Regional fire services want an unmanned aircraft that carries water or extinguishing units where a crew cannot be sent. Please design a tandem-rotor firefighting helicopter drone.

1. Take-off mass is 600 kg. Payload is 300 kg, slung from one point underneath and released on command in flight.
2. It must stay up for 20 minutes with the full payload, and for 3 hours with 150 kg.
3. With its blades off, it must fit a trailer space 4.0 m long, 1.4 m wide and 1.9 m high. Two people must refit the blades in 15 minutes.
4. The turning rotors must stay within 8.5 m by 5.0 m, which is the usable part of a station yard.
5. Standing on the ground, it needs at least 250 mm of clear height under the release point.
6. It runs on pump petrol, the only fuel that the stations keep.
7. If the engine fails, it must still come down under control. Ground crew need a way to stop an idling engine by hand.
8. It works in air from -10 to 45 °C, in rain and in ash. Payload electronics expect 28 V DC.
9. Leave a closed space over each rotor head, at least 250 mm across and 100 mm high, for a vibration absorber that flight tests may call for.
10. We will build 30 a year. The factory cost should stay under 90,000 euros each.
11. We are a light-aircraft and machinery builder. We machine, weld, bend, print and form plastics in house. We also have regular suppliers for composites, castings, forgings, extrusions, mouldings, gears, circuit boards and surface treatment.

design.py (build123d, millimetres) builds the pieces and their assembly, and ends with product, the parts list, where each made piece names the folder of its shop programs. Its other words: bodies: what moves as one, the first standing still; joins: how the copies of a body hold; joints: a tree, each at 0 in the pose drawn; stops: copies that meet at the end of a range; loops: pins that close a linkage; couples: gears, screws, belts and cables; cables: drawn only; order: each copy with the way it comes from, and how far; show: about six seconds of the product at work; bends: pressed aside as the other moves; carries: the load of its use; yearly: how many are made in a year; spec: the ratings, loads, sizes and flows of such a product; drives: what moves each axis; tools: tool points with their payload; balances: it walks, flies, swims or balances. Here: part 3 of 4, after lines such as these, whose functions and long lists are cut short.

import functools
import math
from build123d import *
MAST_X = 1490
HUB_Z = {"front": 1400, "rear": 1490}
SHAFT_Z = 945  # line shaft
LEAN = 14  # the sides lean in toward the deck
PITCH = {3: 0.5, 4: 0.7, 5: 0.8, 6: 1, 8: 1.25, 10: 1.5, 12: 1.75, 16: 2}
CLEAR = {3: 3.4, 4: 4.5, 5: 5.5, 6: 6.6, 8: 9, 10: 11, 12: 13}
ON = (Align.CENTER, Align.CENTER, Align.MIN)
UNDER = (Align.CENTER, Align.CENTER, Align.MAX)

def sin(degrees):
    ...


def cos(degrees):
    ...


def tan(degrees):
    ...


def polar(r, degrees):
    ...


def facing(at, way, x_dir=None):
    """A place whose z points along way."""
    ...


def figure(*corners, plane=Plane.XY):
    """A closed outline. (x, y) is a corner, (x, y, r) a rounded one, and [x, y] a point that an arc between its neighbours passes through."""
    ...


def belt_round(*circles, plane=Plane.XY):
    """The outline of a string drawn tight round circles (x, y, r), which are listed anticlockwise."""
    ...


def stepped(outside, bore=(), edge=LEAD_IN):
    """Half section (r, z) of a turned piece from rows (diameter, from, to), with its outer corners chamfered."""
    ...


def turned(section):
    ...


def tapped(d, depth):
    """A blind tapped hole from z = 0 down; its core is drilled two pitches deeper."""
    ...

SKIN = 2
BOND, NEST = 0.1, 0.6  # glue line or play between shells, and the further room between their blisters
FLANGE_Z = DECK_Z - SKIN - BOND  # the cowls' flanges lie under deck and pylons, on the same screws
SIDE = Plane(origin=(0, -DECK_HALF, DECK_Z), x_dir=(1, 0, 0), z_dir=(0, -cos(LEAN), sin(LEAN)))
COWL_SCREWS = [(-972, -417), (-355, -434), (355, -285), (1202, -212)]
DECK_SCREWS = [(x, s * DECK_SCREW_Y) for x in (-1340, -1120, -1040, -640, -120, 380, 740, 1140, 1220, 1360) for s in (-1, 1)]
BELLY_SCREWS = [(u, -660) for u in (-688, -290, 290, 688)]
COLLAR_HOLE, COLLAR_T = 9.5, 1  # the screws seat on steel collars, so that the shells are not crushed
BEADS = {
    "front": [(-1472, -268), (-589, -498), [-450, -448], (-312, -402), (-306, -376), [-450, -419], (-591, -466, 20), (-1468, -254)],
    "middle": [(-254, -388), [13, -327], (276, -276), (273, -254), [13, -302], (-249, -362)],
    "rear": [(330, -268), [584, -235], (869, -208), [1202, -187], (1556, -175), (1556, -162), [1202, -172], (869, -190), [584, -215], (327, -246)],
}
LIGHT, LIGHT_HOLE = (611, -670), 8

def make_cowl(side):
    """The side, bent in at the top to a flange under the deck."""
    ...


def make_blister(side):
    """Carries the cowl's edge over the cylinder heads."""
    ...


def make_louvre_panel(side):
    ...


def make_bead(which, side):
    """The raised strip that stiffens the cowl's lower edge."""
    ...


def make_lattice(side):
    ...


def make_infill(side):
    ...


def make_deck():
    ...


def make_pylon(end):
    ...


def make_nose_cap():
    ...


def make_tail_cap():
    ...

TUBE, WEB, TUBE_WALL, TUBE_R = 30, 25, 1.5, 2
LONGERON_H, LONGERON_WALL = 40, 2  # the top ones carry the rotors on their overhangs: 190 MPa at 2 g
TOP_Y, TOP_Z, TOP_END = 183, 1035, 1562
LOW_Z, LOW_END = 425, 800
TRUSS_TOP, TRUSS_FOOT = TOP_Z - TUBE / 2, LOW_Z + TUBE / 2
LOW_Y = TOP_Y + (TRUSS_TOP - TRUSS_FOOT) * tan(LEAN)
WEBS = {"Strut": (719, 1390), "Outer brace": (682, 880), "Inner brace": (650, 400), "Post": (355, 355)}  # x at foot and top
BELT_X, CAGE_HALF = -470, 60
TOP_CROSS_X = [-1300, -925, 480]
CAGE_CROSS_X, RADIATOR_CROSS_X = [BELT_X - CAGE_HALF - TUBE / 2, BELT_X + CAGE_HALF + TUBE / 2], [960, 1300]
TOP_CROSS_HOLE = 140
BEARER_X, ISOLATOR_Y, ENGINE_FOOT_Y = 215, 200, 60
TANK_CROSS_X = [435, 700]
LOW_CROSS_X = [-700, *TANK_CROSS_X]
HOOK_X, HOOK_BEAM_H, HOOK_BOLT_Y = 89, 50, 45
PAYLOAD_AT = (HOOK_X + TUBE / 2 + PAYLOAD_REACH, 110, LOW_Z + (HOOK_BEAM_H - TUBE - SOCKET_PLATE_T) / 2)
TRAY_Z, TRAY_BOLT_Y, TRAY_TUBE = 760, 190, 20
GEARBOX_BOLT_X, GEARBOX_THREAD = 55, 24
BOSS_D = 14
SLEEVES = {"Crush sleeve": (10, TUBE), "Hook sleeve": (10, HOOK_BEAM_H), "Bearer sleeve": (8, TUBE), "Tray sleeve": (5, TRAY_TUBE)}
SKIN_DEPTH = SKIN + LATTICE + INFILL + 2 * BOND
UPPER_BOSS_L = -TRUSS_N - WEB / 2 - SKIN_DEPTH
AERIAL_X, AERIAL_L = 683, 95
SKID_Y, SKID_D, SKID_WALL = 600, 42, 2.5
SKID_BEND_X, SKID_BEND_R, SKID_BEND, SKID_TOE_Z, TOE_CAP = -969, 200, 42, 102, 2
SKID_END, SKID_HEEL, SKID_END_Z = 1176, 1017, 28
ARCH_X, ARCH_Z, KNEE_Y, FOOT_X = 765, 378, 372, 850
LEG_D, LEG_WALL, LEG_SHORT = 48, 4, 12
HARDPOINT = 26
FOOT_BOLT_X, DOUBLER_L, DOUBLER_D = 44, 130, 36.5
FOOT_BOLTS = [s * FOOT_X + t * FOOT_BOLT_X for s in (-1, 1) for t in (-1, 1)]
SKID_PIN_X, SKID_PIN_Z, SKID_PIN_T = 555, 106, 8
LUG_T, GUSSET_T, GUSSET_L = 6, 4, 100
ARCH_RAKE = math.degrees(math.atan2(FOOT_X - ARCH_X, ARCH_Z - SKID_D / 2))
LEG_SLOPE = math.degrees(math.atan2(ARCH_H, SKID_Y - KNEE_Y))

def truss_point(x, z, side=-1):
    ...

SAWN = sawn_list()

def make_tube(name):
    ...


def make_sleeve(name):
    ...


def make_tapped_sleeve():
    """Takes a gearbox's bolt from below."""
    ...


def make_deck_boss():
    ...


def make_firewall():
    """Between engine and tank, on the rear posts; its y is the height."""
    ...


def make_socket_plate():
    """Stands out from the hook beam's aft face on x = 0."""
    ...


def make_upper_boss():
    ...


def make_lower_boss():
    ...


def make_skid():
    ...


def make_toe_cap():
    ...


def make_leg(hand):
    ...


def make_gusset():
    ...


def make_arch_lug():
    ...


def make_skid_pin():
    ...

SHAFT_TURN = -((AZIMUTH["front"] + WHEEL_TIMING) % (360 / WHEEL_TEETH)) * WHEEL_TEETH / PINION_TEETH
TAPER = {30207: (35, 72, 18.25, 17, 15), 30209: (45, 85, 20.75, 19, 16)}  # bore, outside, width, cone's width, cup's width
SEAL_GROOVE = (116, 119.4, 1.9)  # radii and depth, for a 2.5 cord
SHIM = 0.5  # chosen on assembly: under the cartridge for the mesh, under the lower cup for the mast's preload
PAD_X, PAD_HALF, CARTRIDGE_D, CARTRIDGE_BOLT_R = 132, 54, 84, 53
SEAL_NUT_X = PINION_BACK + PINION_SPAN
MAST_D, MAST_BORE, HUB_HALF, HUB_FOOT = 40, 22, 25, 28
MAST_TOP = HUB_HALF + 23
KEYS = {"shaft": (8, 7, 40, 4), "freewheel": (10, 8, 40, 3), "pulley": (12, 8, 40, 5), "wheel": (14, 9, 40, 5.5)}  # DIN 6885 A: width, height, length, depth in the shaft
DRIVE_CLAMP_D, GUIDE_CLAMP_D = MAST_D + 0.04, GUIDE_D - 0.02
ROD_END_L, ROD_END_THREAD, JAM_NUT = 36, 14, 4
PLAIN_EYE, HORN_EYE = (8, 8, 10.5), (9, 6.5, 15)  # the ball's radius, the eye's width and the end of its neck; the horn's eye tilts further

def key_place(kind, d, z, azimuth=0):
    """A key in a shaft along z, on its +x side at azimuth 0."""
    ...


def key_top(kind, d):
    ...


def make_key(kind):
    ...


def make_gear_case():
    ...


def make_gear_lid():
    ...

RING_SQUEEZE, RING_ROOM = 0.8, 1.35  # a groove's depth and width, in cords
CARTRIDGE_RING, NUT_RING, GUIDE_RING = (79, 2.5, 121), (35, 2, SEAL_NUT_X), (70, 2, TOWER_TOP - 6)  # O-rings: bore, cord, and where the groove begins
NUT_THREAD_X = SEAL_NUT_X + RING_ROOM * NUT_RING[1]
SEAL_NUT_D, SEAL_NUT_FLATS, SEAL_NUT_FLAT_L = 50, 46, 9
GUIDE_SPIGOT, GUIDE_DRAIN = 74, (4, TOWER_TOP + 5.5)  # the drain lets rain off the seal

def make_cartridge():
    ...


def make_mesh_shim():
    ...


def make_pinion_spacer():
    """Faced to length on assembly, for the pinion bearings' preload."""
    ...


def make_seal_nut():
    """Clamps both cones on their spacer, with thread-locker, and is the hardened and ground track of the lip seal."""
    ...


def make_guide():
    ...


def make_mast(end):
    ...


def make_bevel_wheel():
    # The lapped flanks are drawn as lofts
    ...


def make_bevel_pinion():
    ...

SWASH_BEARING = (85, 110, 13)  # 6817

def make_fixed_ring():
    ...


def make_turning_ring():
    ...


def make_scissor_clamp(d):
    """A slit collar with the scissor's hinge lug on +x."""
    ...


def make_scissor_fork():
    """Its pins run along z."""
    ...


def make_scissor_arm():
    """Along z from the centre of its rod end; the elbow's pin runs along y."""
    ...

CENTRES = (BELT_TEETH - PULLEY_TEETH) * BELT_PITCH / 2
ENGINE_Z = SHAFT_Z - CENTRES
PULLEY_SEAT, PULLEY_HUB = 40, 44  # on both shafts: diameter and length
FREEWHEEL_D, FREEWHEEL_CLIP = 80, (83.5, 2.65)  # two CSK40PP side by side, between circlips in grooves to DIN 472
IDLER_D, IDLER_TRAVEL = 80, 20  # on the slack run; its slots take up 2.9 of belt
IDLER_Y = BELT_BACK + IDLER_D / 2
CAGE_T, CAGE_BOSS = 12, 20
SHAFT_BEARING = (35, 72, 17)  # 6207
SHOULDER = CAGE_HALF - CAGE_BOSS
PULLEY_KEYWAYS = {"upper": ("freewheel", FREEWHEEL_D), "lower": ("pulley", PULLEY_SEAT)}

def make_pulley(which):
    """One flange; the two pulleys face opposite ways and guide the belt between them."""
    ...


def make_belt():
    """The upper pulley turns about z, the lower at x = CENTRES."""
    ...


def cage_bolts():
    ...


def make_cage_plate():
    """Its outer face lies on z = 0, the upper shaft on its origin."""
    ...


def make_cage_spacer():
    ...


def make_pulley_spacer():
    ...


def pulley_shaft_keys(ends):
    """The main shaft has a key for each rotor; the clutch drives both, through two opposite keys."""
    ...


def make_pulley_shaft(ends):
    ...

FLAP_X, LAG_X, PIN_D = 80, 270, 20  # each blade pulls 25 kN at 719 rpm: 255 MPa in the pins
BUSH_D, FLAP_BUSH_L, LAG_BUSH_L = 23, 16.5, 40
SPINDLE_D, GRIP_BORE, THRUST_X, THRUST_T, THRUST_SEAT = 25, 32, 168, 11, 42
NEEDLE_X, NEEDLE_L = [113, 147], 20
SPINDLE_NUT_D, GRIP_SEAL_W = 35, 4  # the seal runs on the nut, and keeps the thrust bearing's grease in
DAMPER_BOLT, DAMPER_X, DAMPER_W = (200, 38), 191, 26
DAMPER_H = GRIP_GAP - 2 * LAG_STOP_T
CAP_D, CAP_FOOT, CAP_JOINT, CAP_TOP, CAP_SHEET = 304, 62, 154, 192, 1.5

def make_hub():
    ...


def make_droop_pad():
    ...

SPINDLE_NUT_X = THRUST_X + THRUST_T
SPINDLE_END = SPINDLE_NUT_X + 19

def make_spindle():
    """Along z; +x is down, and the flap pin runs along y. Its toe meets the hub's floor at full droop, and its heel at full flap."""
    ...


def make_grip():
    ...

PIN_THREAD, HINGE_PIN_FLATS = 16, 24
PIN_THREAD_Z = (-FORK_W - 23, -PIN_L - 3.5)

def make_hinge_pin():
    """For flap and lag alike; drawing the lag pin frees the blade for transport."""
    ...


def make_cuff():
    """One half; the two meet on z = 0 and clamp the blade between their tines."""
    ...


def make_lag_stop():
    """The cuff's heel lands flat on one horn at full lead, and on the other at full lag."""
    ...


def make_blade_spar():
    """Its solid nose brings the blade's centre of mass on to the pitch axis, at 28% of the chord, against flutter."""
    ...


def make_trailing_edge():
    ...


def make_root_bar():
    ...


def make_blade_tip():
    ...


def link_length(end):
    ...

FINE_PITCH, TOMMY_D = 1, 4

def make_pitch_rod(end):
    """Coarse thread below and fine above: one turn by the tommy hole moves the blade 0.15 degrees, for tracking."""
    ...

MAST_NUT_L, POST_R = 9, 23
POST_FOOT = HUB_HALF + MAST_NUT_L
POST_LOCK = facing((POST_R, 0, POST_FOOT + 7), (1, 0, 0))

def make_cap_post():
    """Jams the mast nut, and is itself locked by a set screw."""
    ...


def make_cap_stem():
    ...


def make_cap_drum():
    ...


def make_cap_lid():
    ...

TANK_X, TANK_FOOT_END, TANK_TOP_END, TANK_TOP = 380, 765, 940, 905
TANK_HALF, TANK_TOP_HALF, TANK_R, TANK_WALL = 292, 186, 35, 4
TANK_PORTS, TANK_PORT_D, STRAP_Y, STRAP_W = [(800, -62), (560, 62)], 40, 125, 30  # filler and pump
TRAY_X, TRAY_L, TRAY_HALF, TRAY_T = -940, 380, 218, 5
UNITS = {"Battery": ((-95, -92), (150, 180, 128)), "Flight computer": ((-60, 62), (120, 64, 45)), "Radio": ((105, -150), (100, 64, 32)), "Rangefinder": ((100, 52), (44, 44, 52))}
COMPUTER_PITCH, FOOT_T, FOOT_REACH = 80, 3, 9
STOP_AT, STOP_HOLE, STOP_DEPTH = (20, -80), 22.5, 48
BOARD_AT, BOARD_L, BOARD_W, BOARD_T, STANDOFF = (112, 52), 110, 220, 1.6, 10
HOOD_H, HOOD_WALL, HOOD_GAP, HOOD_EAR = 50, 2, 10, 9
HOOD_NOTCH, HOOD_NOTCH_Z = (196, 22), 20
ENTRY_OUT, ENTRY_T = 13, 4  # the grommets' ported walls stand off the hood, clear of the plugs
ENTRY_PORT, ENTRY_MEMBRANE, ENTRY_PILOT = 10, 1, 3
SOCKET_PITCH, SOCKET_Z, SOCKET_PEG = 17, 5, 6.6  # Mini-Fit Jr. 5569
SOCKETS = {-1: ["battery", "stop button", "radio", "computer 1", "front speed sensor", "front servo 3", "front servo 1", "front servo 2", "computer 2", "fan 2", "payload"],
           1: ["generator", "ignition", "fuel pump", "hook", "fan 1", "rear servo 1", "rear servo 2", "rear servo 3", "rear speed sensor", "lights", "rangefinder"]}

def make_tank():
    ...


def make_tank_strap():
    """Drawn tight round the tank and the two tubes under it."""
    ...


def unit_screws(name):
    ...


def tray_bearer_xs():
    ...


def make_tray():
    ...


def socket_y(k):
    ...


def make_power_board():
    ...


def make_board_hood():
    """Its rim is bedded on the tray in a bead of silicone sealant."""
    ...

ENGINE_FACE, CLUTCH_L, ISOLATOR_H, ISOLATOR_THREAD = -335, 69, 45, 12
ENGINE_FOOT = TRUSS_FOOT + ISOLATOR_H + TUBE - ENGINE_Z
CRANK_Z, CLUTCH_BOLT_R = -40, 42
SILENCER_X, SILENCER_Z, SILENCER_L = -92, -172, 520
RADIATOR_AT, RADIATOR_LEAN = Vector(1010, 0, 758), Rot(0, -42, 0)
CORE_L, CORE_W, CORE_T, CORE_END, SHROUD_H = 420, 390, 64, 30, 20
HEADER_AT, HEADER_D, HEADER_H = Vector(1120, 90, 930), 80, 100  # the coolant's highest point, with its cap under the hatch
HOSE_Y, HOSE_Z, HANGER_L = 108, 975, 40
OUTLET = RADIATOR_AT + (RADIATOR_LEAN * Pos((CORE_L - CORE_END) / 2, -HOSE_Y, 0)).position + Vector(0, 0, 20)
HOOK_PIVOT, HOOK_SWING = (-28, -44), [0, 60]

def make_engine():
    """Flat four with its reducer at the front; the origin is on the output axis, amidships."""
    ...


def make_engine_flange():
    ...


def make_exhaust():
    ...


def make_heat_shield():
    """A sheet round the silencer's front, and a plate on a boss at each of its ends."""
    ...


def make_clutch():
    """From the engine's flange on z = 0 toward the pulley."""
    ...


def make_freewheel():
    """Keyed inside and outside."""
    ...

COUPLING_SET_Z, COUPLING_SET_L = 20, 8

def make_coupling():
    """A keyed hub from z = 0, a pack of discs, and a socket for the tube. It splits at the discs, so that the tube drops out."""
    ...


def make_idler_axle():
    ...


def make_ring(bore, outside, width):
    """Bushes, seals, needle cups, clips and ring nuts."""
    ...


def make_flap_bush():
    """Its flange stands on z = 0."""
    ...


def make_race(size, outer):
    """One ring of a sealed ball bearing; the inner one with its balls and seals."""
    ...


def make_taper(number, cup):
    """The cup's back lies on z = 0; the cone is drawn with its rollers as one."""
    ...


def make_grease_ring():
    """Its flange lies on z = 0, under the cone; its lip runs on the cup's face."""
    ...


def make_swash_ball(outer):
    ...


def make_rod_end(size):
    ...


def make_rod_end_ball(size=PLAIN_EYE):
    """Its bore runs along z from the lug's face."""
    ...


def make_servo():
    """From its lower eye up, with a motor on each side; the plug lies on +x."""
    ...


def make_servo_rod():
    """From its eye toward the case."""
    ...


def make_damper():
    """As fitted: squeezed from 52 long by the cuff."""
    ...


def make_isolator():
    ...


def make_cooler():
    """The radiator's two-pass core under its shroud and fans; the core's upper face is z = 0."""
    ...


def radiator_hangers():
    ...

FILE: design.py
def make_radiator():
    """Stayed from four hangers, with the header tank on its inlet."""
    end_x, hangers, header = (CORE_L - CORE_END) / 2, radiator_hangers(), HEADER_AT - RADIATOR_AT
    on_core = lambda x, y: (RADIATOR_LEAN * Pos(x, y, -10)).position
    feet = [hanger - Vector(0, 0, HANGER_L - 8) for hanger in hangers]
    pipes = [(on_core(end_x, header.Y), header + Vector(0, 0, 15), 25), (OUTLET - RADIATOR_AT - Vector(0, 0, 35), OUTLET - RADIATOR_AT, 20)]
    for s, front, rear in ((-1, *feet[:2]), (1, *feet[2:])):
        pipes += [(on_core(-end_x + 60, s * (CORE_W / 2 - 8)), front, 12), (on_core(end_x, s * 150), front, 12), (on_core(end_x, s * 175), rear, 12)]
    with BuildPart() as radiator:
        add(RADIATOR_LEAN * make_cooler())
        for start, end, d in pipes:
            with Locations(facing(start, end - start)):
                Cylinder(d / 2, (end - start).length, align=ON)
        with Locations(header):
            Cylinder(HEADER_D / 2, HEADER_H, align=ON)
            with Locations((0, -20, HEADER_H)):
                Cylinder(18, 18, align=ON)  # pressure cap
        with Locations(*hangers):
            Cylinder(9, HANGER_L, align=UNDER)
            add(tapped(8, 18), mode=Mode.SUBTRACT)
    return radiator.part


def make_hook():
    """Hangs under z = 0; the load beam turns about y between its cheeks."""
    with BuildPart() as hook:
        Box(TUBE, 2 * HOOK_BOLT_Y + 28, 18, align=UNDER)
        extrude(figure((-44, 0, 6), (44, 0, 6), (44, -58, 8), (22, -58, 3), (22, -22, 8), (-10, -22, 8), (-10, -58, 10), (-44, -58, 12), plane=Plane.XZ), 18, both=True)
        with Locations((0, 0, -26)):
            Box(100, 12.2, 50, align=UNDER, mode=Mode.SUBTRACT)
        with Locations((HOOK_PIVOT[0], 0, HOOK_PIVOT[1])):
            Cylinder(5, 30, rotation=(90, 0, 0))
        with Locations((0, HOOK_BOLT_Y), (0, -HOOK_BOLT_Y)):
            Cylinder(5, 18, align=UNDER, mode=Mode.SUBTRACT)
    return hook.part


def make_hook_beam():
    with BuildPart() as beam:
        extrude(belt_round((*HOOK_PIVOT, 12), (34, HOOK_PIVOT[1] - 6, 6), plane=Plane.XZ), 6, both=True)
        with Locations((HOOK_PIVOT[0], 0, HOOK_PIVOT[1])):
            Cylinder(5.03, 30, rotation=(90, 0, 0), mode=Mode.SUBTRACT)
    return beam.part


def make_unit(name):
    """A sealed box on screwed feet, with its sockets toward +x."""
    length, width, height = UNITS[name][1]
    with BuildPart() as unit:
        Box(length, width, height, align=ON)
        fillet(unit.edges().filter_by(Axis.Z), 6)
        with Locations(*unit_screws(name)):
            Box(2 * FOOT_REACH + 2, 16, FOOT_T, align=ON)
            Cylinder(CLEAR[5] / 2, FOOT_T, align=ON, mode=Mode.SUBTRACT)
        with Locations(*[facing((length / 2, s * 14, height - 14), (1, 0, 0)) for s in (-1, 1)]):
            Cylinder(7, 3, align=ON)
    return unit.part


def make_stop_button():
    """Its collar seats on z = 0."""
    return turned([(0, -13), (11, -13), (11, 0), (15, 0), (15, 12), (20, 14), (20, 22), (14, 27), (0, 28)])


def make_stop_contacts():
    """The contact block, whose ring screws on the button from behind the tray."""
    return turned([(0, -STOP_DEPTH), (18, -STOP_DEPTH), (18, -TRAY_T), (11, -TRAY_T), (11, -15), (0, -15)])


def make_circlip(bore, outside, width):
    with BuildPart() as clip:
        add(make_ring(bore, outside, width))
        Box(outside, 14, 2 * width, align=(Align.MIN, Align.CENTER, Align.CENTER), mode=Mode.SUBTRACT)
    return clip.part


def make_fitting(section):
    return turned(section)


def make_collar(length):
    return turned(stepped([(COLLAR_HOLE - 0.5, -length, 0), (BOSS_D, 0, COLLAR_T)], [(CLEAR[6], -length, COLLAR_T)], 0.3))


def make_hood_grommet():
    """Closes a cable way; the hood's wall lies on z = 0. The membrane in each port stretches round its cable."""
    # The split is not drawn
    with BuildPart() as grommet:
        for z, depth, lip in ((-HOOD_WALL / 2 - 1.5, 1.5, 0.8), (-HOOD_WALL / 2, HOOD_WALL, 0.15), (HOOD_WALL / 2, 1.5, 3)):
            with BuildSketch(Plane.XY.offset(z)):
                for more, mode in ((lip, Mode.ADD), (-2, Mode.SUBTRACT)):
                    RectangleRounded(HOOD_NOTCH[0] + 2 * more, HOOD_NOTCH[1] + 2 * more, 6 + more, mode=mode)
            extrude(amount=depth)
        with BuildSketch(Plane.XY.offset(HOOD_WALL / 2)):
            RectangleRounded(*HOOD_NOTCH, 6)
            RectangleRounded(HOOD_NOTCH[0] - 4, HOOD_NOTCH[1] - 4, 4, mode=Mode.SUBTRACT)
        extrude(amount=ENTRY_OUT - HOOD_WALL / 2)
        with BuildSketch(Plane.XY.offset(ENTRY_OUT)):
            RectangleRounded(*HOOD_NOTCH, 6)
        extrude(amount=-ENTRY_T)
        with Locations(*[(socket_y(k), STANDOFF + BOARD_T + SOCKET_Z - HOOD_NOTCH_Z, ENTRY_OUT) for k in range(len(SOCKETS[1]))]):
            CounterBoreHole(ENTRY_PILOT / 2, ENTRY_PORT / 2, ENTRY_T - ENTRY_MEMBRANE, ENTRY_T)
    return grommet.part


TANK_GROMMET = [(16, -9), (19.5, -9), (21.2, -TANK_WALL - 1), (TANK_PORT_D / 2 + 0.2, -TANK_WALL), (TANK_PORT_D / 2 + 0.2, 0), (27, 0), (27, 3), (16, 3)]
FILLER = [(0, -14), (15.5, -14), (16.5, -11), (16.5, 3), (28, 3), (28, 7), (22, 7), (22, 90), (28, 90), (28, 112), (25, 115), (0, 115)]
PUMP = [(0, -452), (15.5, -452), (15.5, -300), (8, -290), (8, -20), (16.5, -11), (16.5, 3), (30, 3), (30, 8), (14, 10), (14, 26), (0, 26)]
PUCK = [(0, -14), (6, -14), (6, 0), (31, 0), (31, 14), [29.2, 18.2], (25, 20), (0, 20)]
AERIAL = [(0, -10), (3, -10), (3, 0), (7, 0), (5, 14), (1.5, AERIAL_L), (0, AERIAL_L)]
PAYLOAD_STUD = 14
PAYLOAD_SOCKET = [(0, -PAYLOAD_STUD), (6, -PAYLOAD_STUD), (6, 0), (10, 0), (10, 19), (7, 19), (7, 8), (0, 8)]
PLUG = [(0, -8), (5, -8), (5, 0), (9, 0), (9, 6), (0, 6)]
BREATHER_PLUG = [(0, -9), (5, -9), (5, 0), (9, 0), (9, 6), (4, 6), (4, 16), (9, 16), (9, 24), (0, 24)]
SENSOR = [(0, -25.5), (4, -25.5), (4, -10), (5, -9), (5, 0), (8, 0), (8, 5), (5, 5), (5, 30), (0, 30)]


def make_light():
    with BuildPart() as light:
        with BuildSketch():
            add(belt_round((-29, 0, 19), (36, 0, 12)))
            split(bisect_by=Plane.XZ)
        revolve(axis=Axis.X)
        split(bisect_by=Plane.XY)
        Cylinder(LIGHT_HOLE / 2 - 0.1, SKIN_DEPTH - SKIN - BOND, align=UNDER)
    return light.part


def make_o_ring(d, cord):
    """d: the middle of its groove."""
    with BuildPart() as ring:
        Torus(d / 2, cord / 2)
    return ring.part


LOOM_Y, LOOM_Z, LOOM_PITCH = 171, 922, 8  # the two looms hang in ties under the top longerons
TIE_X, TIE_W, TIE_T = [-590, -280, 0, 220, 700, 1120], 4.8, 1.3


def make_cable_tie():
    """Round the right longeron and its loom."""
    r = LONGERON_WALL + 0.5
    inner, outer, low, top = TOP_Y - TUBE / 2 + r, TOP_Y + TUBE / 2 - r, TRUSS_TOP + r, TRUSS_TOP + LONGERON_H - r
    circles = [(LOOM_Y + LOOM_PITCH / 2, LOOM_Z, 10.5), (outer, low, r), (outer, top, r), (inner, top, r)]
    with BuildPart() as tie:
        with BuildSketch(Plane.YZ):
            add(belt_round(*[(y, z, radius + TIE_T) for y, z, radius in circles]))
            add(belt_round(*circles), mode=Mode.SUBTRACT)
        extrude(amount=TIE_W / 2, both=True)
        with Locations((0, inner - r - 1, low + 10)):
            Box(7.9, 5.6, 8, align=(Align.CENTER, Align.MAX, Align.CENTER))
    return tie.part


CAP_HEADS = {4: (7, 3), 5: (8.5, 4), 6: (10, 5), 8: (13, 6), 10: (16, 8)}  # ISO 4762: head and key
BUTTON_HEADS = {4: (7.6, 2.2, 2.5), 6: (10.5, 3.3, 4), 8: (14, 4.4, 5), 10: (17.5, 5.5, 6)}  # ISO 7380: head, height and key
NUTS = {"ISO7040": {6: (10, 5.2, 7), 8: (13, 6.8, 9.2), 10: (16, 8.4, 11.4), 16: (24, 14.8, 19.6)}, "ISO4035": {8: (13, 4, 4), 12: (18, 6, 6)}}  # flats, hexagon, height


def make_screw(d, length, button=False):
    head, high, key = BUTTON_HEADS[d] if button else (CAP_HEADS[d][0], d, CAP_HEADS[d][1])
    crown = [(head / 2, 0.15 * high), [0.4 * head, 0.62 * high], (0.65 * key, high)] if button else [(head / 2, 0.9 * high), (0.45 * head, high)]
    with BuildPart() as screw:
        add(turned([(0, -length), (d / 2 - 0.6, -length), (d / 2, 0.6 - length), (d / 2, 0), (head / 2, 0), *crown, (0, high)]))
        with BuildSketch(Plane.XY.offset(high)):
            RegularPolygon(key / 2, 6, major_radius=False)
        extrude(amount=-0.55 * high, mode=Mode.SUBTRACT)
    return screw.part


def make_set_screw(d, length):
    with BuildPart() as screw:
        add(turned(stepped([(d, -length, 0)], edge=0.6)))
        with BuildSketch():
            RegularPolygon(d / 4, 6, major_radius=False)
        extrude(amount=-0.4 * length, mode=Mode.SUBTRACT)
    return screw.part


def make_nut(d, flats, hexagon, high):
    with BuildPart() as nut:
        with BuildSketch():
            RegularPolygon(flats / 2, 6, major_radius=False)
        extrude(amount=hexagon)
        Cylinder(0.46 * flats, high, align=ON)
        Cylinder(d / 2, high, align=ON, mode=Mode.SUBTRACT)
    return nut.part


def make_shoulder_screw():
    with BuildPart() as screw:
        add(turned(stepped([(5, -29, -20.2), (5.96, -20.2, 0), (10, 0, 4.5)], edge=0.3)))
        with BuildSketch(Plane.XY.offset(4.5)):
            RegularPolygon(1.5, 6, major_radius=False)
        extrude(amount=-2.5, mode=Mode.SUBTRACT)
    return screw.part


def make_standoff():
    with BuildPart() as standoff:
        with BuildSketch():
            RegularPolygon(3.5, 6, major_radius=False)
        extrude(amount=STANDOFF)
        Cylinder(2, 6, align=UNDER)
        with Locations((0, 0, STANDOFF)):
            Cylinder(2, 8, align=UNDER, mode=Mode.SUBTRACT)
    return standoff.part


# ---------------------------------------------------------------- parts list
GOLD, DARK, GOLD_ANODISED, YELLOW_ZINC = "#d4af37 paint", "#24282c paint", "#d4af37 anodised aluminium", "#d4af37 zinc steel"
BLADE_GREY = "#3a3532 paint"
PIECES, MAKERS = {}, {}


def thread(d, start, end, male=False, pitch=None):
    return {"male": male, "d": d, "pitch": pitch or PITCH[d], "from": list(start), "to": list(end)}


def thread_z(d, z0, z1, male=False, pitch=None, at=Location()):
    return thread(d, tuple((at * Pos(0, 0, z0)).position), tuple((at * Pos(0, 0, z1)).position), male, pitch)


def made(name, material, finish, maker, *sizes, **more):
    MAKERS[name] = functools.partial(maker, *sizes)
    PIECES[name] = {"folder": name.lower().replace(" ", "_"), "material": material, "finish": finish, **more}


def bought(name, sold_as, material, finish, grams, maker, *sizes, **more):
    MAKERS[name] = functools.partial(maker, *sizes)
    PIECES[name] = {"bought": sold_as, "material": material, "finish": finish, "grams": grams, **more}


def screw(d, length, button=False):
    """Where it has no lock nut, it goes in with thread-locker."""
    name = f"{'Button' if button else 'Cap'} screw M{d}x{length}"
    MAKERS[name] = functools.partial(make_screw, d, length, button)
    PIECES[name] = {"bought": f"{'ISO7380' if button else 'ISO4762'} M{d}x{length}"}
    return name


def nut(d, standard="ISO7040", pitch=None):
    size = f"M{d}x{pitch}" if pitch else f"M{d}"
    name = f"{'Lock' if standard == 'ISO7040' else 'Thin'} nut {size}"
    MAKERS[name] = functools.partial(make_nut, d, *NUTS[standard][d])
    PIECES[name] = {"bought": f"{standard} {size}"}
    return name


STEEL, AL_6061, AL_7075, AL_5052, CRMO = "structural steel S355", "aluminium 6061-T6", "aluminium 7075-T6", "aluminium 5052-H32", "alloy steel 42CrMo4"
for side in ("left", "right"):
    made(f"Cowl {side}", "ASA", DARK, make_cowl, side)
    made(f"Blister {side}", "ASA", DARK, make_blister, side)
    for which in BEADS:
        made(f"{which.title()} bead {side}", "ASA", GOLD, make_bead, which, side)
    made(f"Louvre panel {side}", "ASA", GOLD, make_louvre_panel, side)
    made(f"Belly lattice {side}", "ASA", GOLD, make_lattice, side)
    made(f"Belly infill {side}", "ASA", DARK, make_infill, side)
    made(f"Leg {side}", AL_6061, GOLD, make_leg, 1 if side == "left" else -1)
for end in HUB_Z:
    top = HUB_Z[end] - SHAFT_Z + MAST_TOP
    a, b = ROD_END_L - 12, link_length(end) - ROD_END_L + 12
    made(f"{end.title()} pylon", "ASA", DARK, make_pylon, end)
    made(f"{end.title()} mast", CRMO, YELLOW_ZINC, make_mast, end, threads=[thread_z(30, top - MAST_TOP + HUB_HALF, top, True, 1.5)])
    made(f"{end.title()} pitch rod", CRMO, YELLOW_ZINC, make_pitch_rod, end, threads=[thread_z(8, a, a + 20, True), thread_z(8, b - 20, b, True, FINE_PITCH)])
made("Deck", "ASA", DARK, make_deck)
made("Nose cap", "ASA", DARK, make_nose_cap)
made("Tail cap", "ASA", DARK, make_tail_cap)
for name, (section, *_) in SAWN.items():
    made(name, STEEL if section["type"] == "box" else AL_6061, "aluminium" if "shaft" in name or "doubler" in name else GOLD, make_tube, name)
for name in SLEEVES:
    made(name, STEEL, GOLD, make_sleeve, name)
made("Tapped sleeve", STEEL, GOLD, make_tapped_sleeve)
made("Firewall", "steel DC01", GOLD, make_firewall)
made("Socket plate", STEEL, GOLD, make_socket_plate)
made("Upper boss", STEEL, GOLD, make_upper_boss)
made("Deck boss", STEEL, GOLD, make_deck_boss)
made("Lower boss", STEEL, GOLD, make_lower_boss)
made("Skid", AL_6061, GOLD, make_skid)
made("Toe cap", AL_6061, GOLD, make_toe_cap)
made("Gusset", AL_6061, GOLD, make_gusset)
made("Arch lug", AL_6061, GOLD, make_arch_lug)
made("Skid pin", AL_6061, GOLD, make_skid_pin)
made("Gear case", AL_7075, "aluminium", make_gear_case)
made("Gear lid", AL_7075, "aluminium", make_gear_lid)
made("Pinion cartridge", AL_7075, "aluminium", make_cartridge)
made("Mesh shim", "stainless steel 304", "steel", make_mesh_shim)
made("Pinion spacer", CRMO, "steel", make_pinion_spacer)
made("Seal nut", CRMO, "steel", make_seal_nut, threads=[thread_z(35, NUT_THREAD_X, SEAL_NUT_X + 16, False, 1.5)])
made("Swash guide", AL_7075, "dark grey aluminium", make_guide)
made("Fixed ring", AL_7075, "aluminium", make_fixed_ring)
made("Turning ring", AL_7075, "aluminium", make_turning_ring)
made("Drive clamp", AL_7075, "aluminium", make_scissor_clamp, DRIVE_CLAMP_D)
made("Guide clamp", AL_7075, "aluminium", make_scissor_clamp, GUIDE_CLAMP_D)
made("Scissor fork", AL_7075, "aluminium", make_scissor_fork)

made("Scissor arm", AL_7075, "aluminium", make_scissor_arm, threads=[thread_z(8, ROD_END_L - 12, ROD_END_L - 2, True)])
for which in PULLEY_KEYWAYS:
    made(f"{which.title()} pulley", AL_7075, "dark grey aluminium", make_pulley, which)
made("Pulley spacer", CRMO, "blackened steel", make_pulley_spacer)
made("Cage plate", AL_7075, "aluminium", make_cage_plate)
made("Cage spacer", AL_7075, "aluminium", make_cage_spacer)
made("Main shaft", CRMO, "blackened steel", make_pulley_shaft, 2)
made("Clutch shaft", CRMO, "blackened steel", make_pulley_shaft, 1)
made("Hub", AL_7075, GOLD_ANODISED, make_hub)
made("Droop pad", "rubber NBR", "black rubber", make_droop_pad)
made("Spindle", "case-hardening steel 16MnCr5", YELLOW_ZINC, make_spindle, threads=[thread_z(20, SPINDLE_NUT_X + 3, SPINDLE_END, True, 1.5)])
made("Grip", AL_7075, GOLD_ANODISED, make_grip)
made("Hinge pin", CRMO, YELLOW_ZINC, make_hinge_pin, threads=[thread_z(PIN_THREAD, *PIN_THREAD_Z, True)])
made("Cuff", AL_7075, GOLD_ANODISED, make_cuff)
made("Lag stop", AL_7075, GOLD_ANODISED, make_lag_stop)
made("Blade spar", "aluminium 6063-T6", BLADE_GREY, make_blade_spar)
made("Trailing edge", "ASA", BLADE_GREY, make_trailing_edge)
made("Root bar", AL_6061, "aluminium", make_root_bar)
made("Blade tip", "PA12", DARK, make_blade_tip)
made("Cap post", AL_7075, GOLD_ANODISED, make_cap_post, threads=[thread_z(30, POST_FOOT, MAST_TOP + 3, False, 1.5), thread_z(10, MAST_TOP + 7, CAP_FOOT + 4), thread_z(6, 15 - POST_R, 0, at=POST_LOCK)])
made("Cap stem", AL_7075, "aluminium", make_cap_stem, threads=[thread_z(10, CAP_FOOT - 12, CAP_FOOT + 1, True)])
made("Cap drum", "aluminium 3003-H14", GOLD_ANODISED, make_cap_drum)
made("Cap lid", "aluminium 3003-H14", DARK, make_cap_lid)
made("Fuel tank", "HDPE", "#2b2b2b plastic", make_tank)
made("Avionics tray", AL_5052, "aluminium", make_tray)
made("Power board", "FR4", "green plastic", make_power_board)
made("Board hood", "PA12", "dark grey plastic", make_board_hood)

ENGINE = "aero engine, four-stroke petrol motor, turbocharged flat four, 108 kW at 5800 rpm, with 2.54:1 reducer, oil-to-coolant exchanger, starter, 28 V 40 A generator and shielded exhaust"
bought("Engine", ENGINE, "aluminium", "#4a4d50 paint", 82000, make_engine,
       threads=[thread_z(10, 0, 22, at=Pos(s * BEARER_X, t * ENGINE_FOOT_Y, ENGINE_FOOT)) for s in (-1, 1) for t in (-1, 1)])
bought("Engine flange", ENGINE, "steel", "steel", 2600, make_engine_flange, threads=[thread_z(10, 0, 16, at=Pos(*polar(CLUTCH_BOLT_R, 45 + 90 * k))) for k in range(4)])
bought("Exhaust", ENGINE, "stainless steel", "#5c5248 steel", 5400, make_exhaust)
bought("Heat shield", ENGINE, "stainless steel", "steel", 500, make_heat_shield)
# Clutch and freewheels are each drawn as one piece, as they run when engaged; in autorotation the freewheels let the rotors overrun
bought("Clutch", "centrifugal shoe clutch with elastic hub, 600 N m, bore 30 with two keyways", "steel", "blackened steel", 4200, make_clutch)
bought("Freewheel", "sprag freewheel CSK40PP, 40 x 80 x 22, 325 N m, keyed inside and outside", "bearing steel", "steel", 500, make_freewheel)
bought("Freewheel circlip", "bore circlip DIN 472 80 x 2.5, groove 83.5 x 2.65", "spring steel", "blackened steel", 22, make_circlip, 71.5, FREEWHEEL_CLIP[0], 2.5, flexible=True)
bought("Belt", "timing belt, carbon cord, 14 mm pitch, 37 wide, endless, 1400 long, 100 teeth", "rubber", "black rubber", 410, make_belt, flexible=True)
IDLER = "belt tension roller 80 x 44 on ball bearings, axle tapped M8"
bought("Idler axle", IDLER, "steel", "zinc steel", 260, make_idler_axle, threads=[thread_z(8, 0, 22), thread_z(8, 2 * (CAGE_HALF - CAGE_T) - 22, 2 * (CAGE_HALF - CAGE_T))])
bought("Idler roller", IDLER, "aluminium", "aluminium", 430, make_ring, 20.06, IDLER_D, 44)
bought("Disc coupling", "flexible disc coupling 500 N m, bore 30 keyed, socket for tube 50", "aluminium", "aluminium", 950, make_coupling,
       threads=[thread(8, (key_top("shaft", 30), 0, COUPLING_SET_Z), (26, 0, COUPLING_SET_Z))])
bought("Hub set screw", f"ISO4026 M8x{COUPLING_SET_L}", "steel", "blackened steel", 3, make_set_screw, 8, COUPLING_SET_L)
bought("Post set screw", "brass-tipped locking screw M6, 8 long", "steel", "blackened steel", 2, make_set_screw, 6, 8, threads=[thread_z(6, -7, 0, True)])
bought("Isolator", "rubber buffer 50 x 45, M10 female both ends", "rubber", "black rubber", 150, make_isolator, threads=[thread_z(10, 0, ISOLATOR_THREAD), thread_z(10, ISOLATOR_H - ISOLATOR_THREAD, ISOLATOR_H)])
GEARS = "spiral bevel gear set, module 4, 17:54, case-hardened and lapped as a pair"
bought("Bevel wheel", GEARS, "case-hardening steel 16MnCr5", "steel", 4300, make_bevel_wheel)
bought("Bevel pinion", GEARS, "case-hardening steel 16MnCr5", "steel", 1580, make_bevel_pinion, threads=[thread_z(35, NUT_THREAD_X, SEAL_NUT_X + 17, True, 1.5)])
for number, grams in ((30207, (106, 214)), (30209, (158, 322))):
    for part, cup in (("cup", True), ("cone", False)):
        bought(f"Bearing {number} {part}", "tapered roller bearing {} P6, bore {}, outside {}, width {}".format(number, *TAPER[number][:3]), "bearing steel 100Cr6", "ground steel", grams[not cup], make_taper, number, cup)
for number, kind, size, grams in ((6207, "2RS C4", SHAFT_BEARING, (105, 185)), (6817, "2RS", SWASH_BEARING, (80, 190))):
    for part, outer in (("outer", True), ("inner", False)):
        bought(f"Bearing {number} {part}", "sealed ball bearing {}-{}, {} x {} x {}".format(number, kind, *size), "bearing steel 100Cr6", "ground steel", grams[not outer], make_race, size, outer)
for part, outer, grams in (("race", True, 230), ("ball", False, 330)):
    bought(f"Swash {part}", "swashplate spherical bearing 50 x 75 x 35, race 20 wide, PTFE-lined ball and bore, tilts 14 deg", "bearing steel 100Cr6", "ground steel", grams, make_swash_ball, outer)
bought("Needle bearing", "sealed drawn cup needle bearing HK2520-2RS, 25 x 32 x 20", "bearing steel 100Cr6", "ground steel", 33, make_ring, SPINDLE_D + 0.02, GRIP_BORE, NEEDLE_L)
THRUST = "axial cylindrical roller bearing 81105 P6, bore 25, outside 42, height 11"
bought("Thrust race", THRUST, "bearing steel 100Cr6", "ground steel", 37, make_ring, 26, 42, 7.8)
bought("Thrust washer", THRUST, "bearing steel 100Cr6", "ground steel", 23, make_ring, SPINDLE_D, 41.8, 3.2)
bought("Grip seal", "radial shaft seal type G, steel-reinforced, shaft 35, seat 42, 4 wide", "rubber NBR", "black rubber", 3, make_ring, SPINDLE_NUT_D, THRUST_SEAT + 0.2, GRIP_SEAL_W)
bought("Flap bush", "wrapped composite flanged bush 20 x 23 x 16.5, flange 30 x 1.5", "bronze", "bronze", 15, make_flap_bush)
bought("Lag bush", "wrapped composite bush 20 x 23 x 40", "bronze", "bronze", 30, make_ring, PIN_D + 0.02, BUSH_D, LAG_BUSH_L)
bought("Spindle nut", "self-locking ring nut M20 x 1.5, 35 x 16, ground outside", "steel", YELLOW_ZINC, 80, make_ring, 20, SPINDLE_NUT_D, 16, threads=[thread_z(20, 0, 16, False, 1.5)])
bought("Mast nut", "self-locking ring nut M30 x 1.5, 48 x 9", "steel", "blackened steel", 70, make_ring, 30, 48, MAST_NUT_L, threads=[thread_z(30, 0, MAST_NUT_L, False, 1.5)])
bought("Mast seal", "oil seal DIN 3760 with dust lip, shaft 40, seat 62, 7 wide, fkm", "rubber FKM", "black rubber", 22, make_ring, MAST_D, 62, 7)
bought("Pinion seal", "oil seal DIN 3760 with dust lip, shaft 50, seat 72, 8 wide, fkm", "rubber FKM", "black rubber", 30, make_ring, SEAL_NUT_D, 72, 8)
bought("Grease ring", "Nilos ring AV for tapered roller bearing, bore 45, outside 83, sheet 0.3", "steel", "zinc steel", 12, make_grease_ring)
bought("Lid seal", "O-ring 233 x 2.5, fkm", "rubber FKM", "black rubber", 5, make_o_ring, sum(SEAL_GROOVE[:2]), 2.5)
for name, (bore, cord, _), face_d, way in (("Cartridge seal", CARTRIDGE_RING, CARTRIDGE_D, -1), ("Guide seal", GUIDE_RING, GUIDE_SPIGOT, -1), ("Nut seal", NUT_RING, 35, 1)):
    bought(name, f"O-ring {bore} x {cord}, fkm", "rubber FKM", "black rubber", 1, make_o_ring, face_d + way * RING_SQUEEZE * cord, cord)
bought("Preload shim", "shim ring 56 x 72 x 0.5, steel, DIN 988", "steel", "steel", 6, make_ring, 56, 71.8, SHIM)
bought("Cable tie", "cable tie 4.8 x 370, nylon, 220 N", "PA6", "black plastic", 2.5, make_cable_tie, flexible=True)
bought("Shaft circlip", "shaft circlip DIN 471 85 x 3", "spring steel", "blackened steel", 30, make_circlip, 81.5, 91, 3, flexible=True)
bought("Race circlip", "bore circlip, snap ring type SB, 75 x 2", "spring steel", "blackened steel", 10, make_circlip, 70.5, 77.4, 2, flexible=True)
bought("Bore circlip", "bore circlip, snap ring type SB, 110 x 2.5", "spring steel", "blackened steel", 26, make_circlip, 105, 113, 2.5, flexible=True)
for kind, (width, high, length, _) in KEYS.items():
    bought(f"{kind.title()} key", f"parallel key DIN6885 A {width} x {high} x {length}, steel 42CrMo4", CRMO, "steel", round(width * high * length / 135), make_key, kind)
for name, pitch, ball, tilt, size in (("Rod end", PITCH[8], "wide", 20, PLAIN_EYE), ("Fine rod end", FINE_PITCH, "high-misalignment", 28, HORN_EYE)):
    sold_as = f"female rod end M8 x {pitch} with {ball} ball, right-hand, bore 8, tilts {tilt} deg, 10 kN"
    bought(name, sold_as, "steel", YELLOW_ZINC, 31, make_rod_end, size, threads=[thread_z(8, ROD_END_L - ROD_END_THREAD, ROD_END_L, False, pitch)])
    bought(f"{name} ball", sold_as, "bearing steel", "chrome", 12, make_rod_end_ball, size)
SERVO = "duplex brushless linear servo actuator 28 V 6 A, two motors with separate drives and feeds, 1500 N from either, 100 mm/s, stroke 50, absolute sensors, CAN, ball eyes, IP67"
bought("Servo", SERVO, "aluminium", "#30343a paint", 1100, make_servo)
bought("Servo rod", SERVO, "stainless steel", "chrome", 120, make_servo_rod)
bought("Servo ball", SERVO, "bearing steel", "chrome", 12, make_rod_end_ball)
bought("Shoulder screw", "shoulder screw ISO 7379 6 x 20, M5", "steel", "blackened steel", 8, make_shoulder_screw, threads=[thread_z(5, -29, -20.2, True)])
bought("Lag damper", f"elastomer lag damper block 52 x {DAMPER_W} x {DAMPER_H} with steel sleeve", "rubber NR", "#6b5512 plastic", 70, make_damper)
bought("Drain plug", "magnetic drain plug M10 x 1.5 with seal", "steel", "zinc steel", 16, make_fitting, PLUG, threads=[thread_z(10, -8, 0, True)])
bought("Breather", "oil filler and breather plug M10 x 1.5", "brass", "brass", 30, make_fitting, BREATHER_PLUG, threads=[thread_z(10, -9, 0, True)])
bought("Speed sensor", "Hall speed sensor M10, 28 V, CAN, IP67", "stainless steel", "steel", 30, make_fitting, SENSOR, threads=[thread_z(10, -9, 0, True)])
bought("Radiator", f"coolant radiator {CORE_L} x {CORE_W} x {CORE_T} with header tank, pressure cap and twin fan 28 V 300 W", "aluminium", "#1c1c1c paint", 8500, make_radiator,
       threads=[thread_z(8, -18, 0, at=Pos(hanger)) for hanger in radiator_hangers()])
bought("Tank strap", "padded tank strap 30 wide with tension buckle", "fabric", "black fabric", 160, make_tank_strap, flexible=True)
bought("Tank grommet", "fuel tank grommet for hole 40, bore 32, nbr", "rubber NBR", "black rubber", 10, make_fitting, TANK_GROMMET)
bought("Hood grommet", "split cable entry grommet, oblong 196 x 22, 11 ports for 3 to 9, epdm, IP65", "rubber EPDM", "black rubber", 35, make_hood_grommet)
for name, length in (("Cowl collar", SKIN_DEPTH), ("Belly collar", SKIN_DEPTH - SKIN - BOND), ("Deck collar", 2 * SKIN + BOND)):
    bought(name, f"flanged compression limiter for M6, {length:.1f} long", "steel", YELLOW_ZINC, 2, make_collar, length)
bought("Filler neck", "push-in fuel filler neck 33 with vented cap", "aluminium", "aluminium", 180, make_fitting, FILLER)
bought("Fuel pump", "in-tank twin fuel pump 28 V 90 W with filter, regulator, shut-off valve and level sender, push-in neck 33", "PA6", "black plastic", 1100, make_fitting, PUMP)
HOOK = "cargo release hook with rotary actuator 28 V 2 A, CAN, 500 kg"
bought("Cargo hook", HOOK, "aluminium", "black paint", 700, make_hook, threads=[thread_z(10, -18, 0, at=Pos(0, s * HOOK_BOLT_Y)) for s in (-1, 1)])
bought("Load beam", HOOK, "steel", "steel", 130, make_hook_beam)
bought("Payload socket", "pull-off socket 28 V, four contacts, M12 thread, IP67, with mating plug for the load", "aluminium", "black paint", 25, make_fitting, PAYLOAD_SOCKET, threads=[thread_z(12, -PAYLOAD_STUD, 0, True)])
bought("Battery", "LiFePO4 battery 25.6 V 20 Ah with protection, thermistor, main switch, 60 A fuse and starter outlet, IP67", "ABS", "#1d2a44 plastic", 4800, make_unit, "Battery")
bought("Flight computer", "flight computer 28 V 12 W with inertial units, barometer, satellite receiver and CAN, IP67", "aluminium", "#b03020 paint", 480, make_unit, "Flight computer")
bought("Radio", "data and video link radio 28 V 25 W, IP67", "aluminium", "aluminium", 320, make_unit, "Radio")
bought("Rangefinder", "laser rangefinder 28 V 3 W, CAN, IP67", "aluminium", "black paint", 140, make_unit, "Rangefinder")
STOP = "sealed latching mushroom stop switch M22, NC 10 A, with screw-on contact block"
bought("Stop button", STOP, "PA6", "red plastic", 32, make_stop_button, threads=[thread_z(22, -13, 0, True, 1.5)])
bought("Stop contacts", STOP, "PA6", "grey plastic", 38, make_stop_contacts, threads=[thread_z(22, -15, -TRAY_T, False, 1.5)])
bought("Satellite aerial", "satellite aerial puck 62, M12 stud", "ASA", "black plastic", 90, make_fitting, PUCK, threads=[thread_z(12, -14, 0, True)])
bought("Whip aerial", "whip aerial 900 MHz, M6 stud", "TPE", "black plastic", 15, make_fitting, AERIAL, threads=[thread_z(6, -10, 0, True)])
bought("Position light", "LED position light 28 V 2 W, teardrop, self-adhesive", "PC", "#15171a plastic", 45, make_light)
bought("Standoff", "hexagon standoff M4 x 10, male and female", "brass", "brass", 3, make_standoff, threads=[thread_z(4, -6, 0, True), thread_z(4, 2, STANDOFF)])


# ---------------------------------------------------------------- assembly
PLACES, BODIES = {}, {"frame": []}
JOINS, JOINTS, LOOPS, STOPS, BENDS, DRIVES, ORDER = [], [], [], [], [], [], []
UP, DOWN, AFT, FORE = (0, 0, 1), (0, 0, -1), (1, 0, 0), (-1, 0, 0)
ALONG_X = Rot(0, 90, 0)  # lays a turned piece's z along x, with its x down
OVER = Rot(180, 0, 0)


def spot(at, *xyz):
    return [round(v, 4) for v in (at * Pos(*xyz)).position]


def way_of(at, *xyz):
    return [round(b - a, 6) for a, b in zip(at.position, (at * Pos(*xyz)).position)]


def place(name, at, body="frame"):
    PLACES.setdefault(name, []).append(at)
    copy = f"{name}-{len(PLACES[name])}"
    BODIES.setdefault(body, []).append(copy)
    return copy


def put(steps, copies, way=UP, travel=80, **more):
    steps.append({"put": copies if isinstance(copies, list) else [copies], "from": list(way), "travel": travel, **more})


def fit(steps, name, at, body="frame", way=UP, travel=80, **more):
    """Places a copy, and lists the step that brings it from way, in its own axes."""
    copy = place(name, at, body)
    put(steps, copy, way_of(at, *way), travel, **more)
    return copy


def fit_all(steps, name, places, body="frame", travel=80):
    """Fasteners that go in the same way."""
    copies = [place(name, at, body) for at in places]
    put(steps, copies, way_of(places[0], *UP), travel)
    return copies


def fit_group(steps, name, inner, way=UP, travel=300, path=None):
    steps.append({"group": name, "steps": inner})
    steps.append({"put": ["@" + name], "path": path} if path else {"put": ["@" + name], "from": list(way), "travel": travel})


def join(kind, copy, *others):
    JOINS.extend([copy, other, kind] for other in others)


def joint(name, kind, on, at, axis=UP, **more):
    """The body that it moves has its name."""
    JOINTS.append({"name": name, "type": kind, "on": on, "moves": name, "at": spot(at, 0, 0, 0), "axis": way_of(at, *axis), **more})
    return name


def bolt_through(steps, d, length, places, grip, body="frame", button=False):
    fit_all(steps, screw(d, length, button), places, body, length + 10)
    fit_all(steps, nut(d), [at * Pos(0, 0, -grip) * OVER for at in places], body, 25)


def side_place(side, u=0, v=0, n=0):
    return Location(SIDE) * Pos(u, v, n) if side == "left" else Rot(0, 0, 180) * Location(SIDE) * Pos(-u, v, n)


def across(x, z, length):
    return Pos(x, -length / 2, z) * Rot(0, 0, 90)


def web_place(name, end, side):
    foot, top = truss_point(end * WEBS[name][0], TRUSS_FOOT, side), truss_point(end * WEBS[name][1], TRUSS_TOP, side)
    outward = Vector(0, side * cos(LEAN), sin(LEAN))
    return facing(foot, outward, top - foot) if outward.cross(top - foot).Z > -1e-6 else facing(top, -outward, foot - top)


def fit_bearer(steps, name, at, sleeve, way=UP, travel=80):
    """A tube with its sleeves."""
    inner = []
    tube = fit(inner, name, at)
    join("weld", tube, *fit_all(inner, sleeve, [at * Pos(x, 0, -SLEEVES[sleeve][1] / 2) for x, *_ in SAWN[name][4]]))
    fit_group(steps, f"{tube.lower()} with sleeves", inner, way, travel)
    return tube


def build_frame():
    steps, top_steps, sides, webs = ORDER, [], (-1, 1), {}
    low = [fit(steps, "Lower longeron", Pos(-LOW_END, -LOW_Y, LOW_Z))]
    crosses = [place("Lower cross tube", across(x, LOW_Z, SAWN["Lower cross tube"][1])) for x in LOW_CROSS_X]
    put(steps, list(crosses))
    crosses += [fit_bearer(steps, "Lower bearer", across(s * BEARER_X, LOW_Z, SAWN["Lower bearer"][1]), "Crush sleeve") for s in sides]
    crosses.append(fit_bearer(steps, "Hook beam", across(HOOK_X, LOW_Z + (HOOK_BEAM_H - TUBE) / 2, SAWN["Hook beam"][1]), "Hook sleeve"))
    low.append(fit(steps, "Lower longeron", Pos(-LOW_END, LOW_Y, LOW_Z)))
    for s, longeron in zip(sides, low):
        side = "left" if s < 0 else "right"
        join("weld", longeron, *crosses)
        join("weld", longeron, *fit_all(steps, "Crush sleeve", [facing((t * ARCH_X, s * (LOW_Y - TUBE / 2), LOW_Z), (0, s, 0)) for t in sides]))
        bosses = [place("Lower boss", side_place(side, u, v, -SKIN_DEPTH) * facing((0, 0, 0), (0, -1, 0), DOWN)) for u, v in BELLY_SCREWS]
        put(steps, bosses, (0, s, 0))
        join("weld", longeron, *bosses)
        for name in WEBS:
            for end in sides:
                webs[name, end, s] = place(name, web_place(name, end, s))
            put(steps, [webs[name, end, s] for end in sides])
            join("weld", longeron, *[webs[name, end, s] for end in sides])
        for u, v in COWL_SCREWS:
            boss = fit(steps, "Upper boss", side_place(side, u, v, -SKIN_DEPTH - UPPER_BOSS_L))
            join("weld", boss, webs["Post" if abs(u) < 400 else "Strut", math.copysign(1, u), s])
    join("weld", low[0], fit(steps, "Upper boss", Pos(AERIAL_X, -LOW_Y, LOW_Z - TUBE / 2) * OVER))
    join("weld", crosses[-1], fit(steps, "Socket plate", Pos(HOOK_X + TUBE / 2, *PAYLOAD_AT[1:]), way=AFT, travel=30))
    for name, x in zip(("Strut", "Outer brace"), tray_bearer_xs()):
        join("weld", fit_bearer(steps, "Tray bearer", across(x, TRAY_Z, SAWN["Tray bearer"][1]), "Tray sleeve", DOWN, 30), *[webs[name, -1, s] for s in sides])
    firewall = fit(steps, "Firewall", facing((WEBS["Post"][0] + WEB / 2, 0, 0), AFT, (0, 1, 0)), travel=30)
    join("weld", firewall, *[webs["Post", 1, s] for s in sides])
    top = [fit(top_steps, "Top longeron", Pos(-TOP_END, -TOP_Y, TRUSS_TOP + LONGERON_H / 2))]
    crosses = [place("Top cross tube", across(x, TOP_Z, SAWN["Top cross tube"][1])) for x in TOP_CROSS_X]
    put(top_steps, list(crosses))
    for xs, turn in ((CAGE_CROSS_X, 90), (RADIATOR_CROSS_X, 0)):
        crosses += [fit_bearer(top_steps, "Top bearer", across(x, TOP_Z, SAWN["Top bearer"][1]) * Rot(turn, 0, 0), "Bearer sleeve") for x in xs]
    top.append(fit(top_steps, "Top longeron", Pos(-TOP_END, TOP_Y, TRUSS_TOP + LONGERON_H / 2)))
    for s, longeron in zip(sides, top):
        sleeves = fit_all(top_steps, "Tapped sleeve", [Pos(t * MAST_X + u * GEARBOX_BOLT_X, s * TOP_Y, TRUSS_TOP + LONGERON_H) * OVER for t in sides for u in sides])
        bosses = [place("Deck boss", Pos(x, y, FLANGE_Z - SKIN) * ALONG_X) for x, y in DECK_SCREWS if s * y > 0]
        put(top_steps, bosses)
        join("weld", longeron, *crosses, *sleeves, *bosses, *[copy for key, copy in webs.items() if key[2] == s])
    fit_group(steps, "top ladder", top_steps)


def build_skid_gear():
    steps, skids = [], {}
    toe_x = SKID_BEND_X - SKID_BEND_R * sin(SKID_BEND) - (SKID_TOE_Z - SKID_D / 2 - SKID_BEND_R * (1 - cos(SKID_BEND))) / tan(SKID_BEND)
    for s in (-1, 1):
        skids[s] = fit(steps, "Skid", Pos(0, s * SKID_Y, 0))
        join("weld", skids[s], fit(steps, "Toe cap", Pos(toe_x, s * SKID_Y, SKID_TOE_Z)))
        for t in (-1, 1):
            join("weld", skids[s], fit(steps, "Skid pin", facing((t * SKID_PIN_X - SKID_PIN_T / 2, s * SKID_Y, SKID_D / 2), AFT, (0, 1, 0)), way=(0, 1, 0)))
            fit(steps, "Foot doubler", Pos(t * FOOT_X - DOUBLER_L / 2, s * SKID_Y, SKID_D / 2), way=AFT, travel=SKID_END - t * FOOT_X + DOUBLER_L)
    for turn, s in ((0, 1), (180, -1)):
        # The arch's own frame: x across to the right, y up its rake.
        arch, arch_steps = Rot(0, 0, turn) * facing((-ARCH_X, 0, ARCH_Z), (cos(ARCH_RAKE), 0, -sin(ARCH_RAKE)), (0, 1, 0)), []
        tube = fit(arch_steps, "Arch tube", arch * Pos(-KNEE_Y, 0, 0))
        for side, t in (("right", 1), ("left", -1)):
            knee = arch * Rot(0, 90 - 90 * t, 0) * Pos(KNEE_Y, 0, 0)
            leg = fit(arch_steps, f"Leg {side}", knee * Rot(0, 0, -LEG_SLOPE), way=AFT)
            join("weld", leg, tube, skids[s * t])
            bolt_through(arch_steps, 10, 65, [knee * Rot(0, 0, -LEG_SLOPE) * Pos(HARDPOINT, 0, 0) * Rot(90 + 90 * t, 0, 0) * Pos(0, 0, LEG_D / 2)], LEG_D)
            join("weld", fit(arch_steps, "Gusset", knee * Pos(-LEG_D / 2 * tan(LEG_SLOPE / 2), -LEG_D / 2, -GUSSET_T / 2), way=(-0.5, -1, 0)), tube, leg)
            for y in (TUBE / 2 + LUG_T, -TUBE / 2):
                join("weld", tube, fit(arch_steps, "Arch lug", facing((-s * ARCH_X, t * LOW_Y + y, ARCH_Z), (0, -1, 0), AFT), way=(0, 1, 0)))
        fit_group(steps, "front arch" if s > 0 else "rear arch", arch_steps, travel=60)
    for s in (-1, 1):
        bolt_through(steps, 6, 50, [facing((x, s * (SKID_Y + SKID_D / 2), SKID_D / 2), (0, s, 0)) for x in FOOT_BOLTS], SKID_D, button=True)
    fit_group(ORDER, "skid gear", steps, DOWN, 100)
    for s in (-1, 1):
        for t in (-1, 1):
            bolt = facing((t * ARCH_X, s * (LOW_Y + TUBE / 2 + LUG_T), LOW_Z), (0, s, 0))
            fit(ORDER, screw(10, 55, True), bolt)
            ORDER.append({"put": [place(nut(10), bolt * Pos(0, 0, -TUBE - 2 * LUG_T) * OVER)], "path": [[0, -s * 25, 0], [t * 400, 0, 0]]})


def fit_bearing(steps, number, at, fixed, turning, seat_of, shaft_of=None, way=UP):
    # Both rings go in at one step, though a taper's cup is pressed into its seat beforehand
    outer, inner = (place(f"Bearing {number} {part}", at, body) for part, body in zip(("cup", "cone") if number in TAPER else ("outer", "inner"), (fixed, turning)))
    put(steps, [outer, inner], way_of(at, *way), 120)
    if seat_of:
        join("press", outer, seat_of)
    if shaft_of:
        join("press", inner, shaft_of)
    return outer, inner


def build_upper_pulley(steps, at, body):
    """Gives its two freewheels."""
    inner, half = [], PULLEY_HUB / 2
    pulley = fit(inner, "Upper pulley", at, body)
    fit(inner, "Freewheel circlip", at * Rot(0, 180, 0) * Pos(0, 0, half), body)
    freewheels = [fit(inner, "Freewheel", at * Pos(0, 0, z), body) for z in (-half, 0)]
    join("press", pulley, *freewheels)
    fit(inner, "Freewheel key", at * key_place("freewheel", FREEWHEEL_D, 0), body, AFT)
    fit(inner, "Freewheel circlip", at * Rot(0, 0, 180) * Pos(0, 0, half), body)
    fit_group(steps, "upper pulley", inner, AFT, 150)
    return freewheels


def build_belt_stage():
    """For a belt change it drops out as one, once the couplings are split and the engine is slid back."""
    steps, shafts = [], {}
    plate = lambda s: facing((BELT_X + s * CAGE_HALF, 0, SHAFT_Z), (-s, 0, 0), (0, -s, 0))
    axes = {"line shaft": Pos(BELT_X, 0, SHAFT_Z), "engine": Pos(BELT_X, 0, ENGINE_Z)}
    front, inners = fit(steps, "Cage plate", plate(-1)), {}
    for body, axis in axes.items():
        inners[body] = fit_bearing(steps, 6207, axis * ALONG_X * Pos(0, 0, -SHOULDER - SHAFT_BEARING[2]), "frame", body, front)[1]
    for (body, axis), name, ends in zip(axes.items(), ("Main shaft", "Clutch shaft"), (2, 1)):
        inner, at = [], axis * Rot(SHAFT_TURN, 0, 0) * ALONG_X
        shafts[body] = fit(inner, name, at, body)
        fit(inner, "Pulley key", at * key_place(*pulley_shaft_keys(ends)[0]), body)
        hubs = build_upper_pulley(inner, at, body) if ends == 2 else [fit(inner, "Lower pulley", at * OVER, body, DOWN, 150)]
        join("press", shafts[body], inners[body], *hubs)
        fit(inner, "Pulley spacer", at, body, travel=120)
        fit_group(steps, name.lower(), inner, AFT, 150)
        if ends == 2:
            fit(steps, "Belt", axis * ALONG_X, travel=150)
    for y, z in [*cage_bolts()[:2], cage_bolts()[3]]:
        fit(steps, "Cage spacer", Pos(BELT_X - CAGE_HALF + CAGE_T, y, SHAFT_Z + z) * ALONG_X)
    idler = Pos(BELT_X, -IDLER_Y, SHAFT_Z - CENTRES / 2) * ALONG_X
    joint("idler", "hinge", "frame", idler)
    put(steps, [place("Idler axle", idler * Pos(0, 0, CAGE_T - CAGE_HALF)), place("Idler roller", idler * Pos(0, 0, -22), "idler")], (0, -1, 0))
    outers = [fit_bearing(steps, 6207, axis * ALONG_X * Pos(0, 0, SHOULDER), "frame", body, None, shafts[body])[0] for body, axis in axes.items()]
    join("press", fit(steps, "Cage plate", plate(1), way=DOWN, travel=120), *outers)
    for s in (-1, 1):
        fit_all(steps, screw(8, 30), [plate(s) * Pos(*bolt) * OVER for bolt in cage_bolts()[2:]])
    for (body, axis), ends in zip(axes.items(), (2, 1)):
        for key in pulley_shaft_keys(ends)[1:]:
            fit(steps, "Shaft key", axis * Rot(SHAFT_TURN, 0, 0) * ALONG_X * key_place(*key), body, travel=12)
    fit_group(ORDER, "belt stage", steps, DOWN, 700)
    for s in (-1, 1):
        fit_all(ORDER, screw(8, 60), [plate(s) * Pos(*bolt, -TUBE) * OVER for bolt in cage_bolts()[:2]], travel=62)
    joint("line shaft", "hinge", "frame", axes["line shaft"], FORE)
    joint("engine", "hinge", "frame", axes["engine"], FORE)


def build_engine():
    steps, at = [], Pos(0, 0, ENGINE_Z)
    mounts = [Pos(s * BEARER_X, t * ISOLATOR_Y, TRUSS_FOOT) for s in (-1, 1) for t in (-1, 1)]
    fit_all(ORDER, "Isolator", mounts, travel=20)
    fit_all(ORDER, screw(10, 40), [m * Pos(0, 0, -TUBE) * OVER for m in mounts])
    face = Pos(ENGINE_FACE, 0, ENGINE_Z) * Rot(SHAFT_TURN, 0, 0)
    put(steps, [place("Engine", at), place("Engine flange", face * ALONG_X, "engine"), place("Exhaust", at), place("Heat shield", at * Pos(SILENCER_X, 0, SILENCER_Z))])
    for s in (-1, 1):
        fit_bearer(steps, "Engine bearer", across(s * BEARER_X, ENGINE_Z + ENGINE_FOOT - TUBE / 2, SAWN["Engine bearer"][1]), "Crush sleeve", DOWN)
        fit_all(steps, screw(10, 50), [Pos(s * BEARER_X, t * ENGINE_FOOT_Y, ENGINE_Z + ENGINE_FOOT - TUBE) * OVER for t in (-1, 1)])
    clutch = face * ALONG_X * OVER
    fit(steps, "Clutch", clutch, "engine")
    fit_all(steps, screw(10, 30), [clutch * Pos(*polar(CLUTCH_BOLT_R, 45 + 90 * k), 16) for k in range(4)], "engine")
    fit_group(ORDER, "engine", steps, path=[[64, 0, 0], [0, 0, 50], [0, -750, 0]])
    for m in mounts:
        ORDER.append({"put": [place(screw(10, 40), m * Pos(0, 0, ISOLATOR_H + TUBE))], "path": [[0, 0, 47], [0, math.copysign(300, m.position.Y), 0]]})


def build_fuel():
    tank = place("Fuel tank", Location())
    ORDER.append({"put": [tank], "path": [[0, 0, 0.5], [1300, 0, 0]]})
    for name, port in zip(("Filler neck", "Fuel pump"), TANK_PORTS):
        grommet = fit(ORDER, "Tank grommet", Pos(*port, TANK_TOP), travel=620)
        join("press", grommet, tank, fit(ORDER, name, Pos(*port, TANK_TOP), travel=620))
    for s in (-1, 1):
        strap = place("Tank strap", Pos(0, s * STRAP_Y, 0))
        ORDER.append({"put": [strap], "in_place": "tied"})
        join("tie", strap, tank, *[f"Lower cross tube-{LOW_CROSS_X.index(x) + 1}" for x in TANK_CROSS_X])


def build_radiator():
    fit(ORDER, "Radiator", Pos(RADIATOR_AT), way=DOWN, travel=250)
    fit_all(ORDER, screw(8, 45), [Pos(x, s * TOP_CROSS_HOLE, TOP_Z + TUBE / 2) for x in RADIATOR_CROSS_X for s in (-1, 1)])
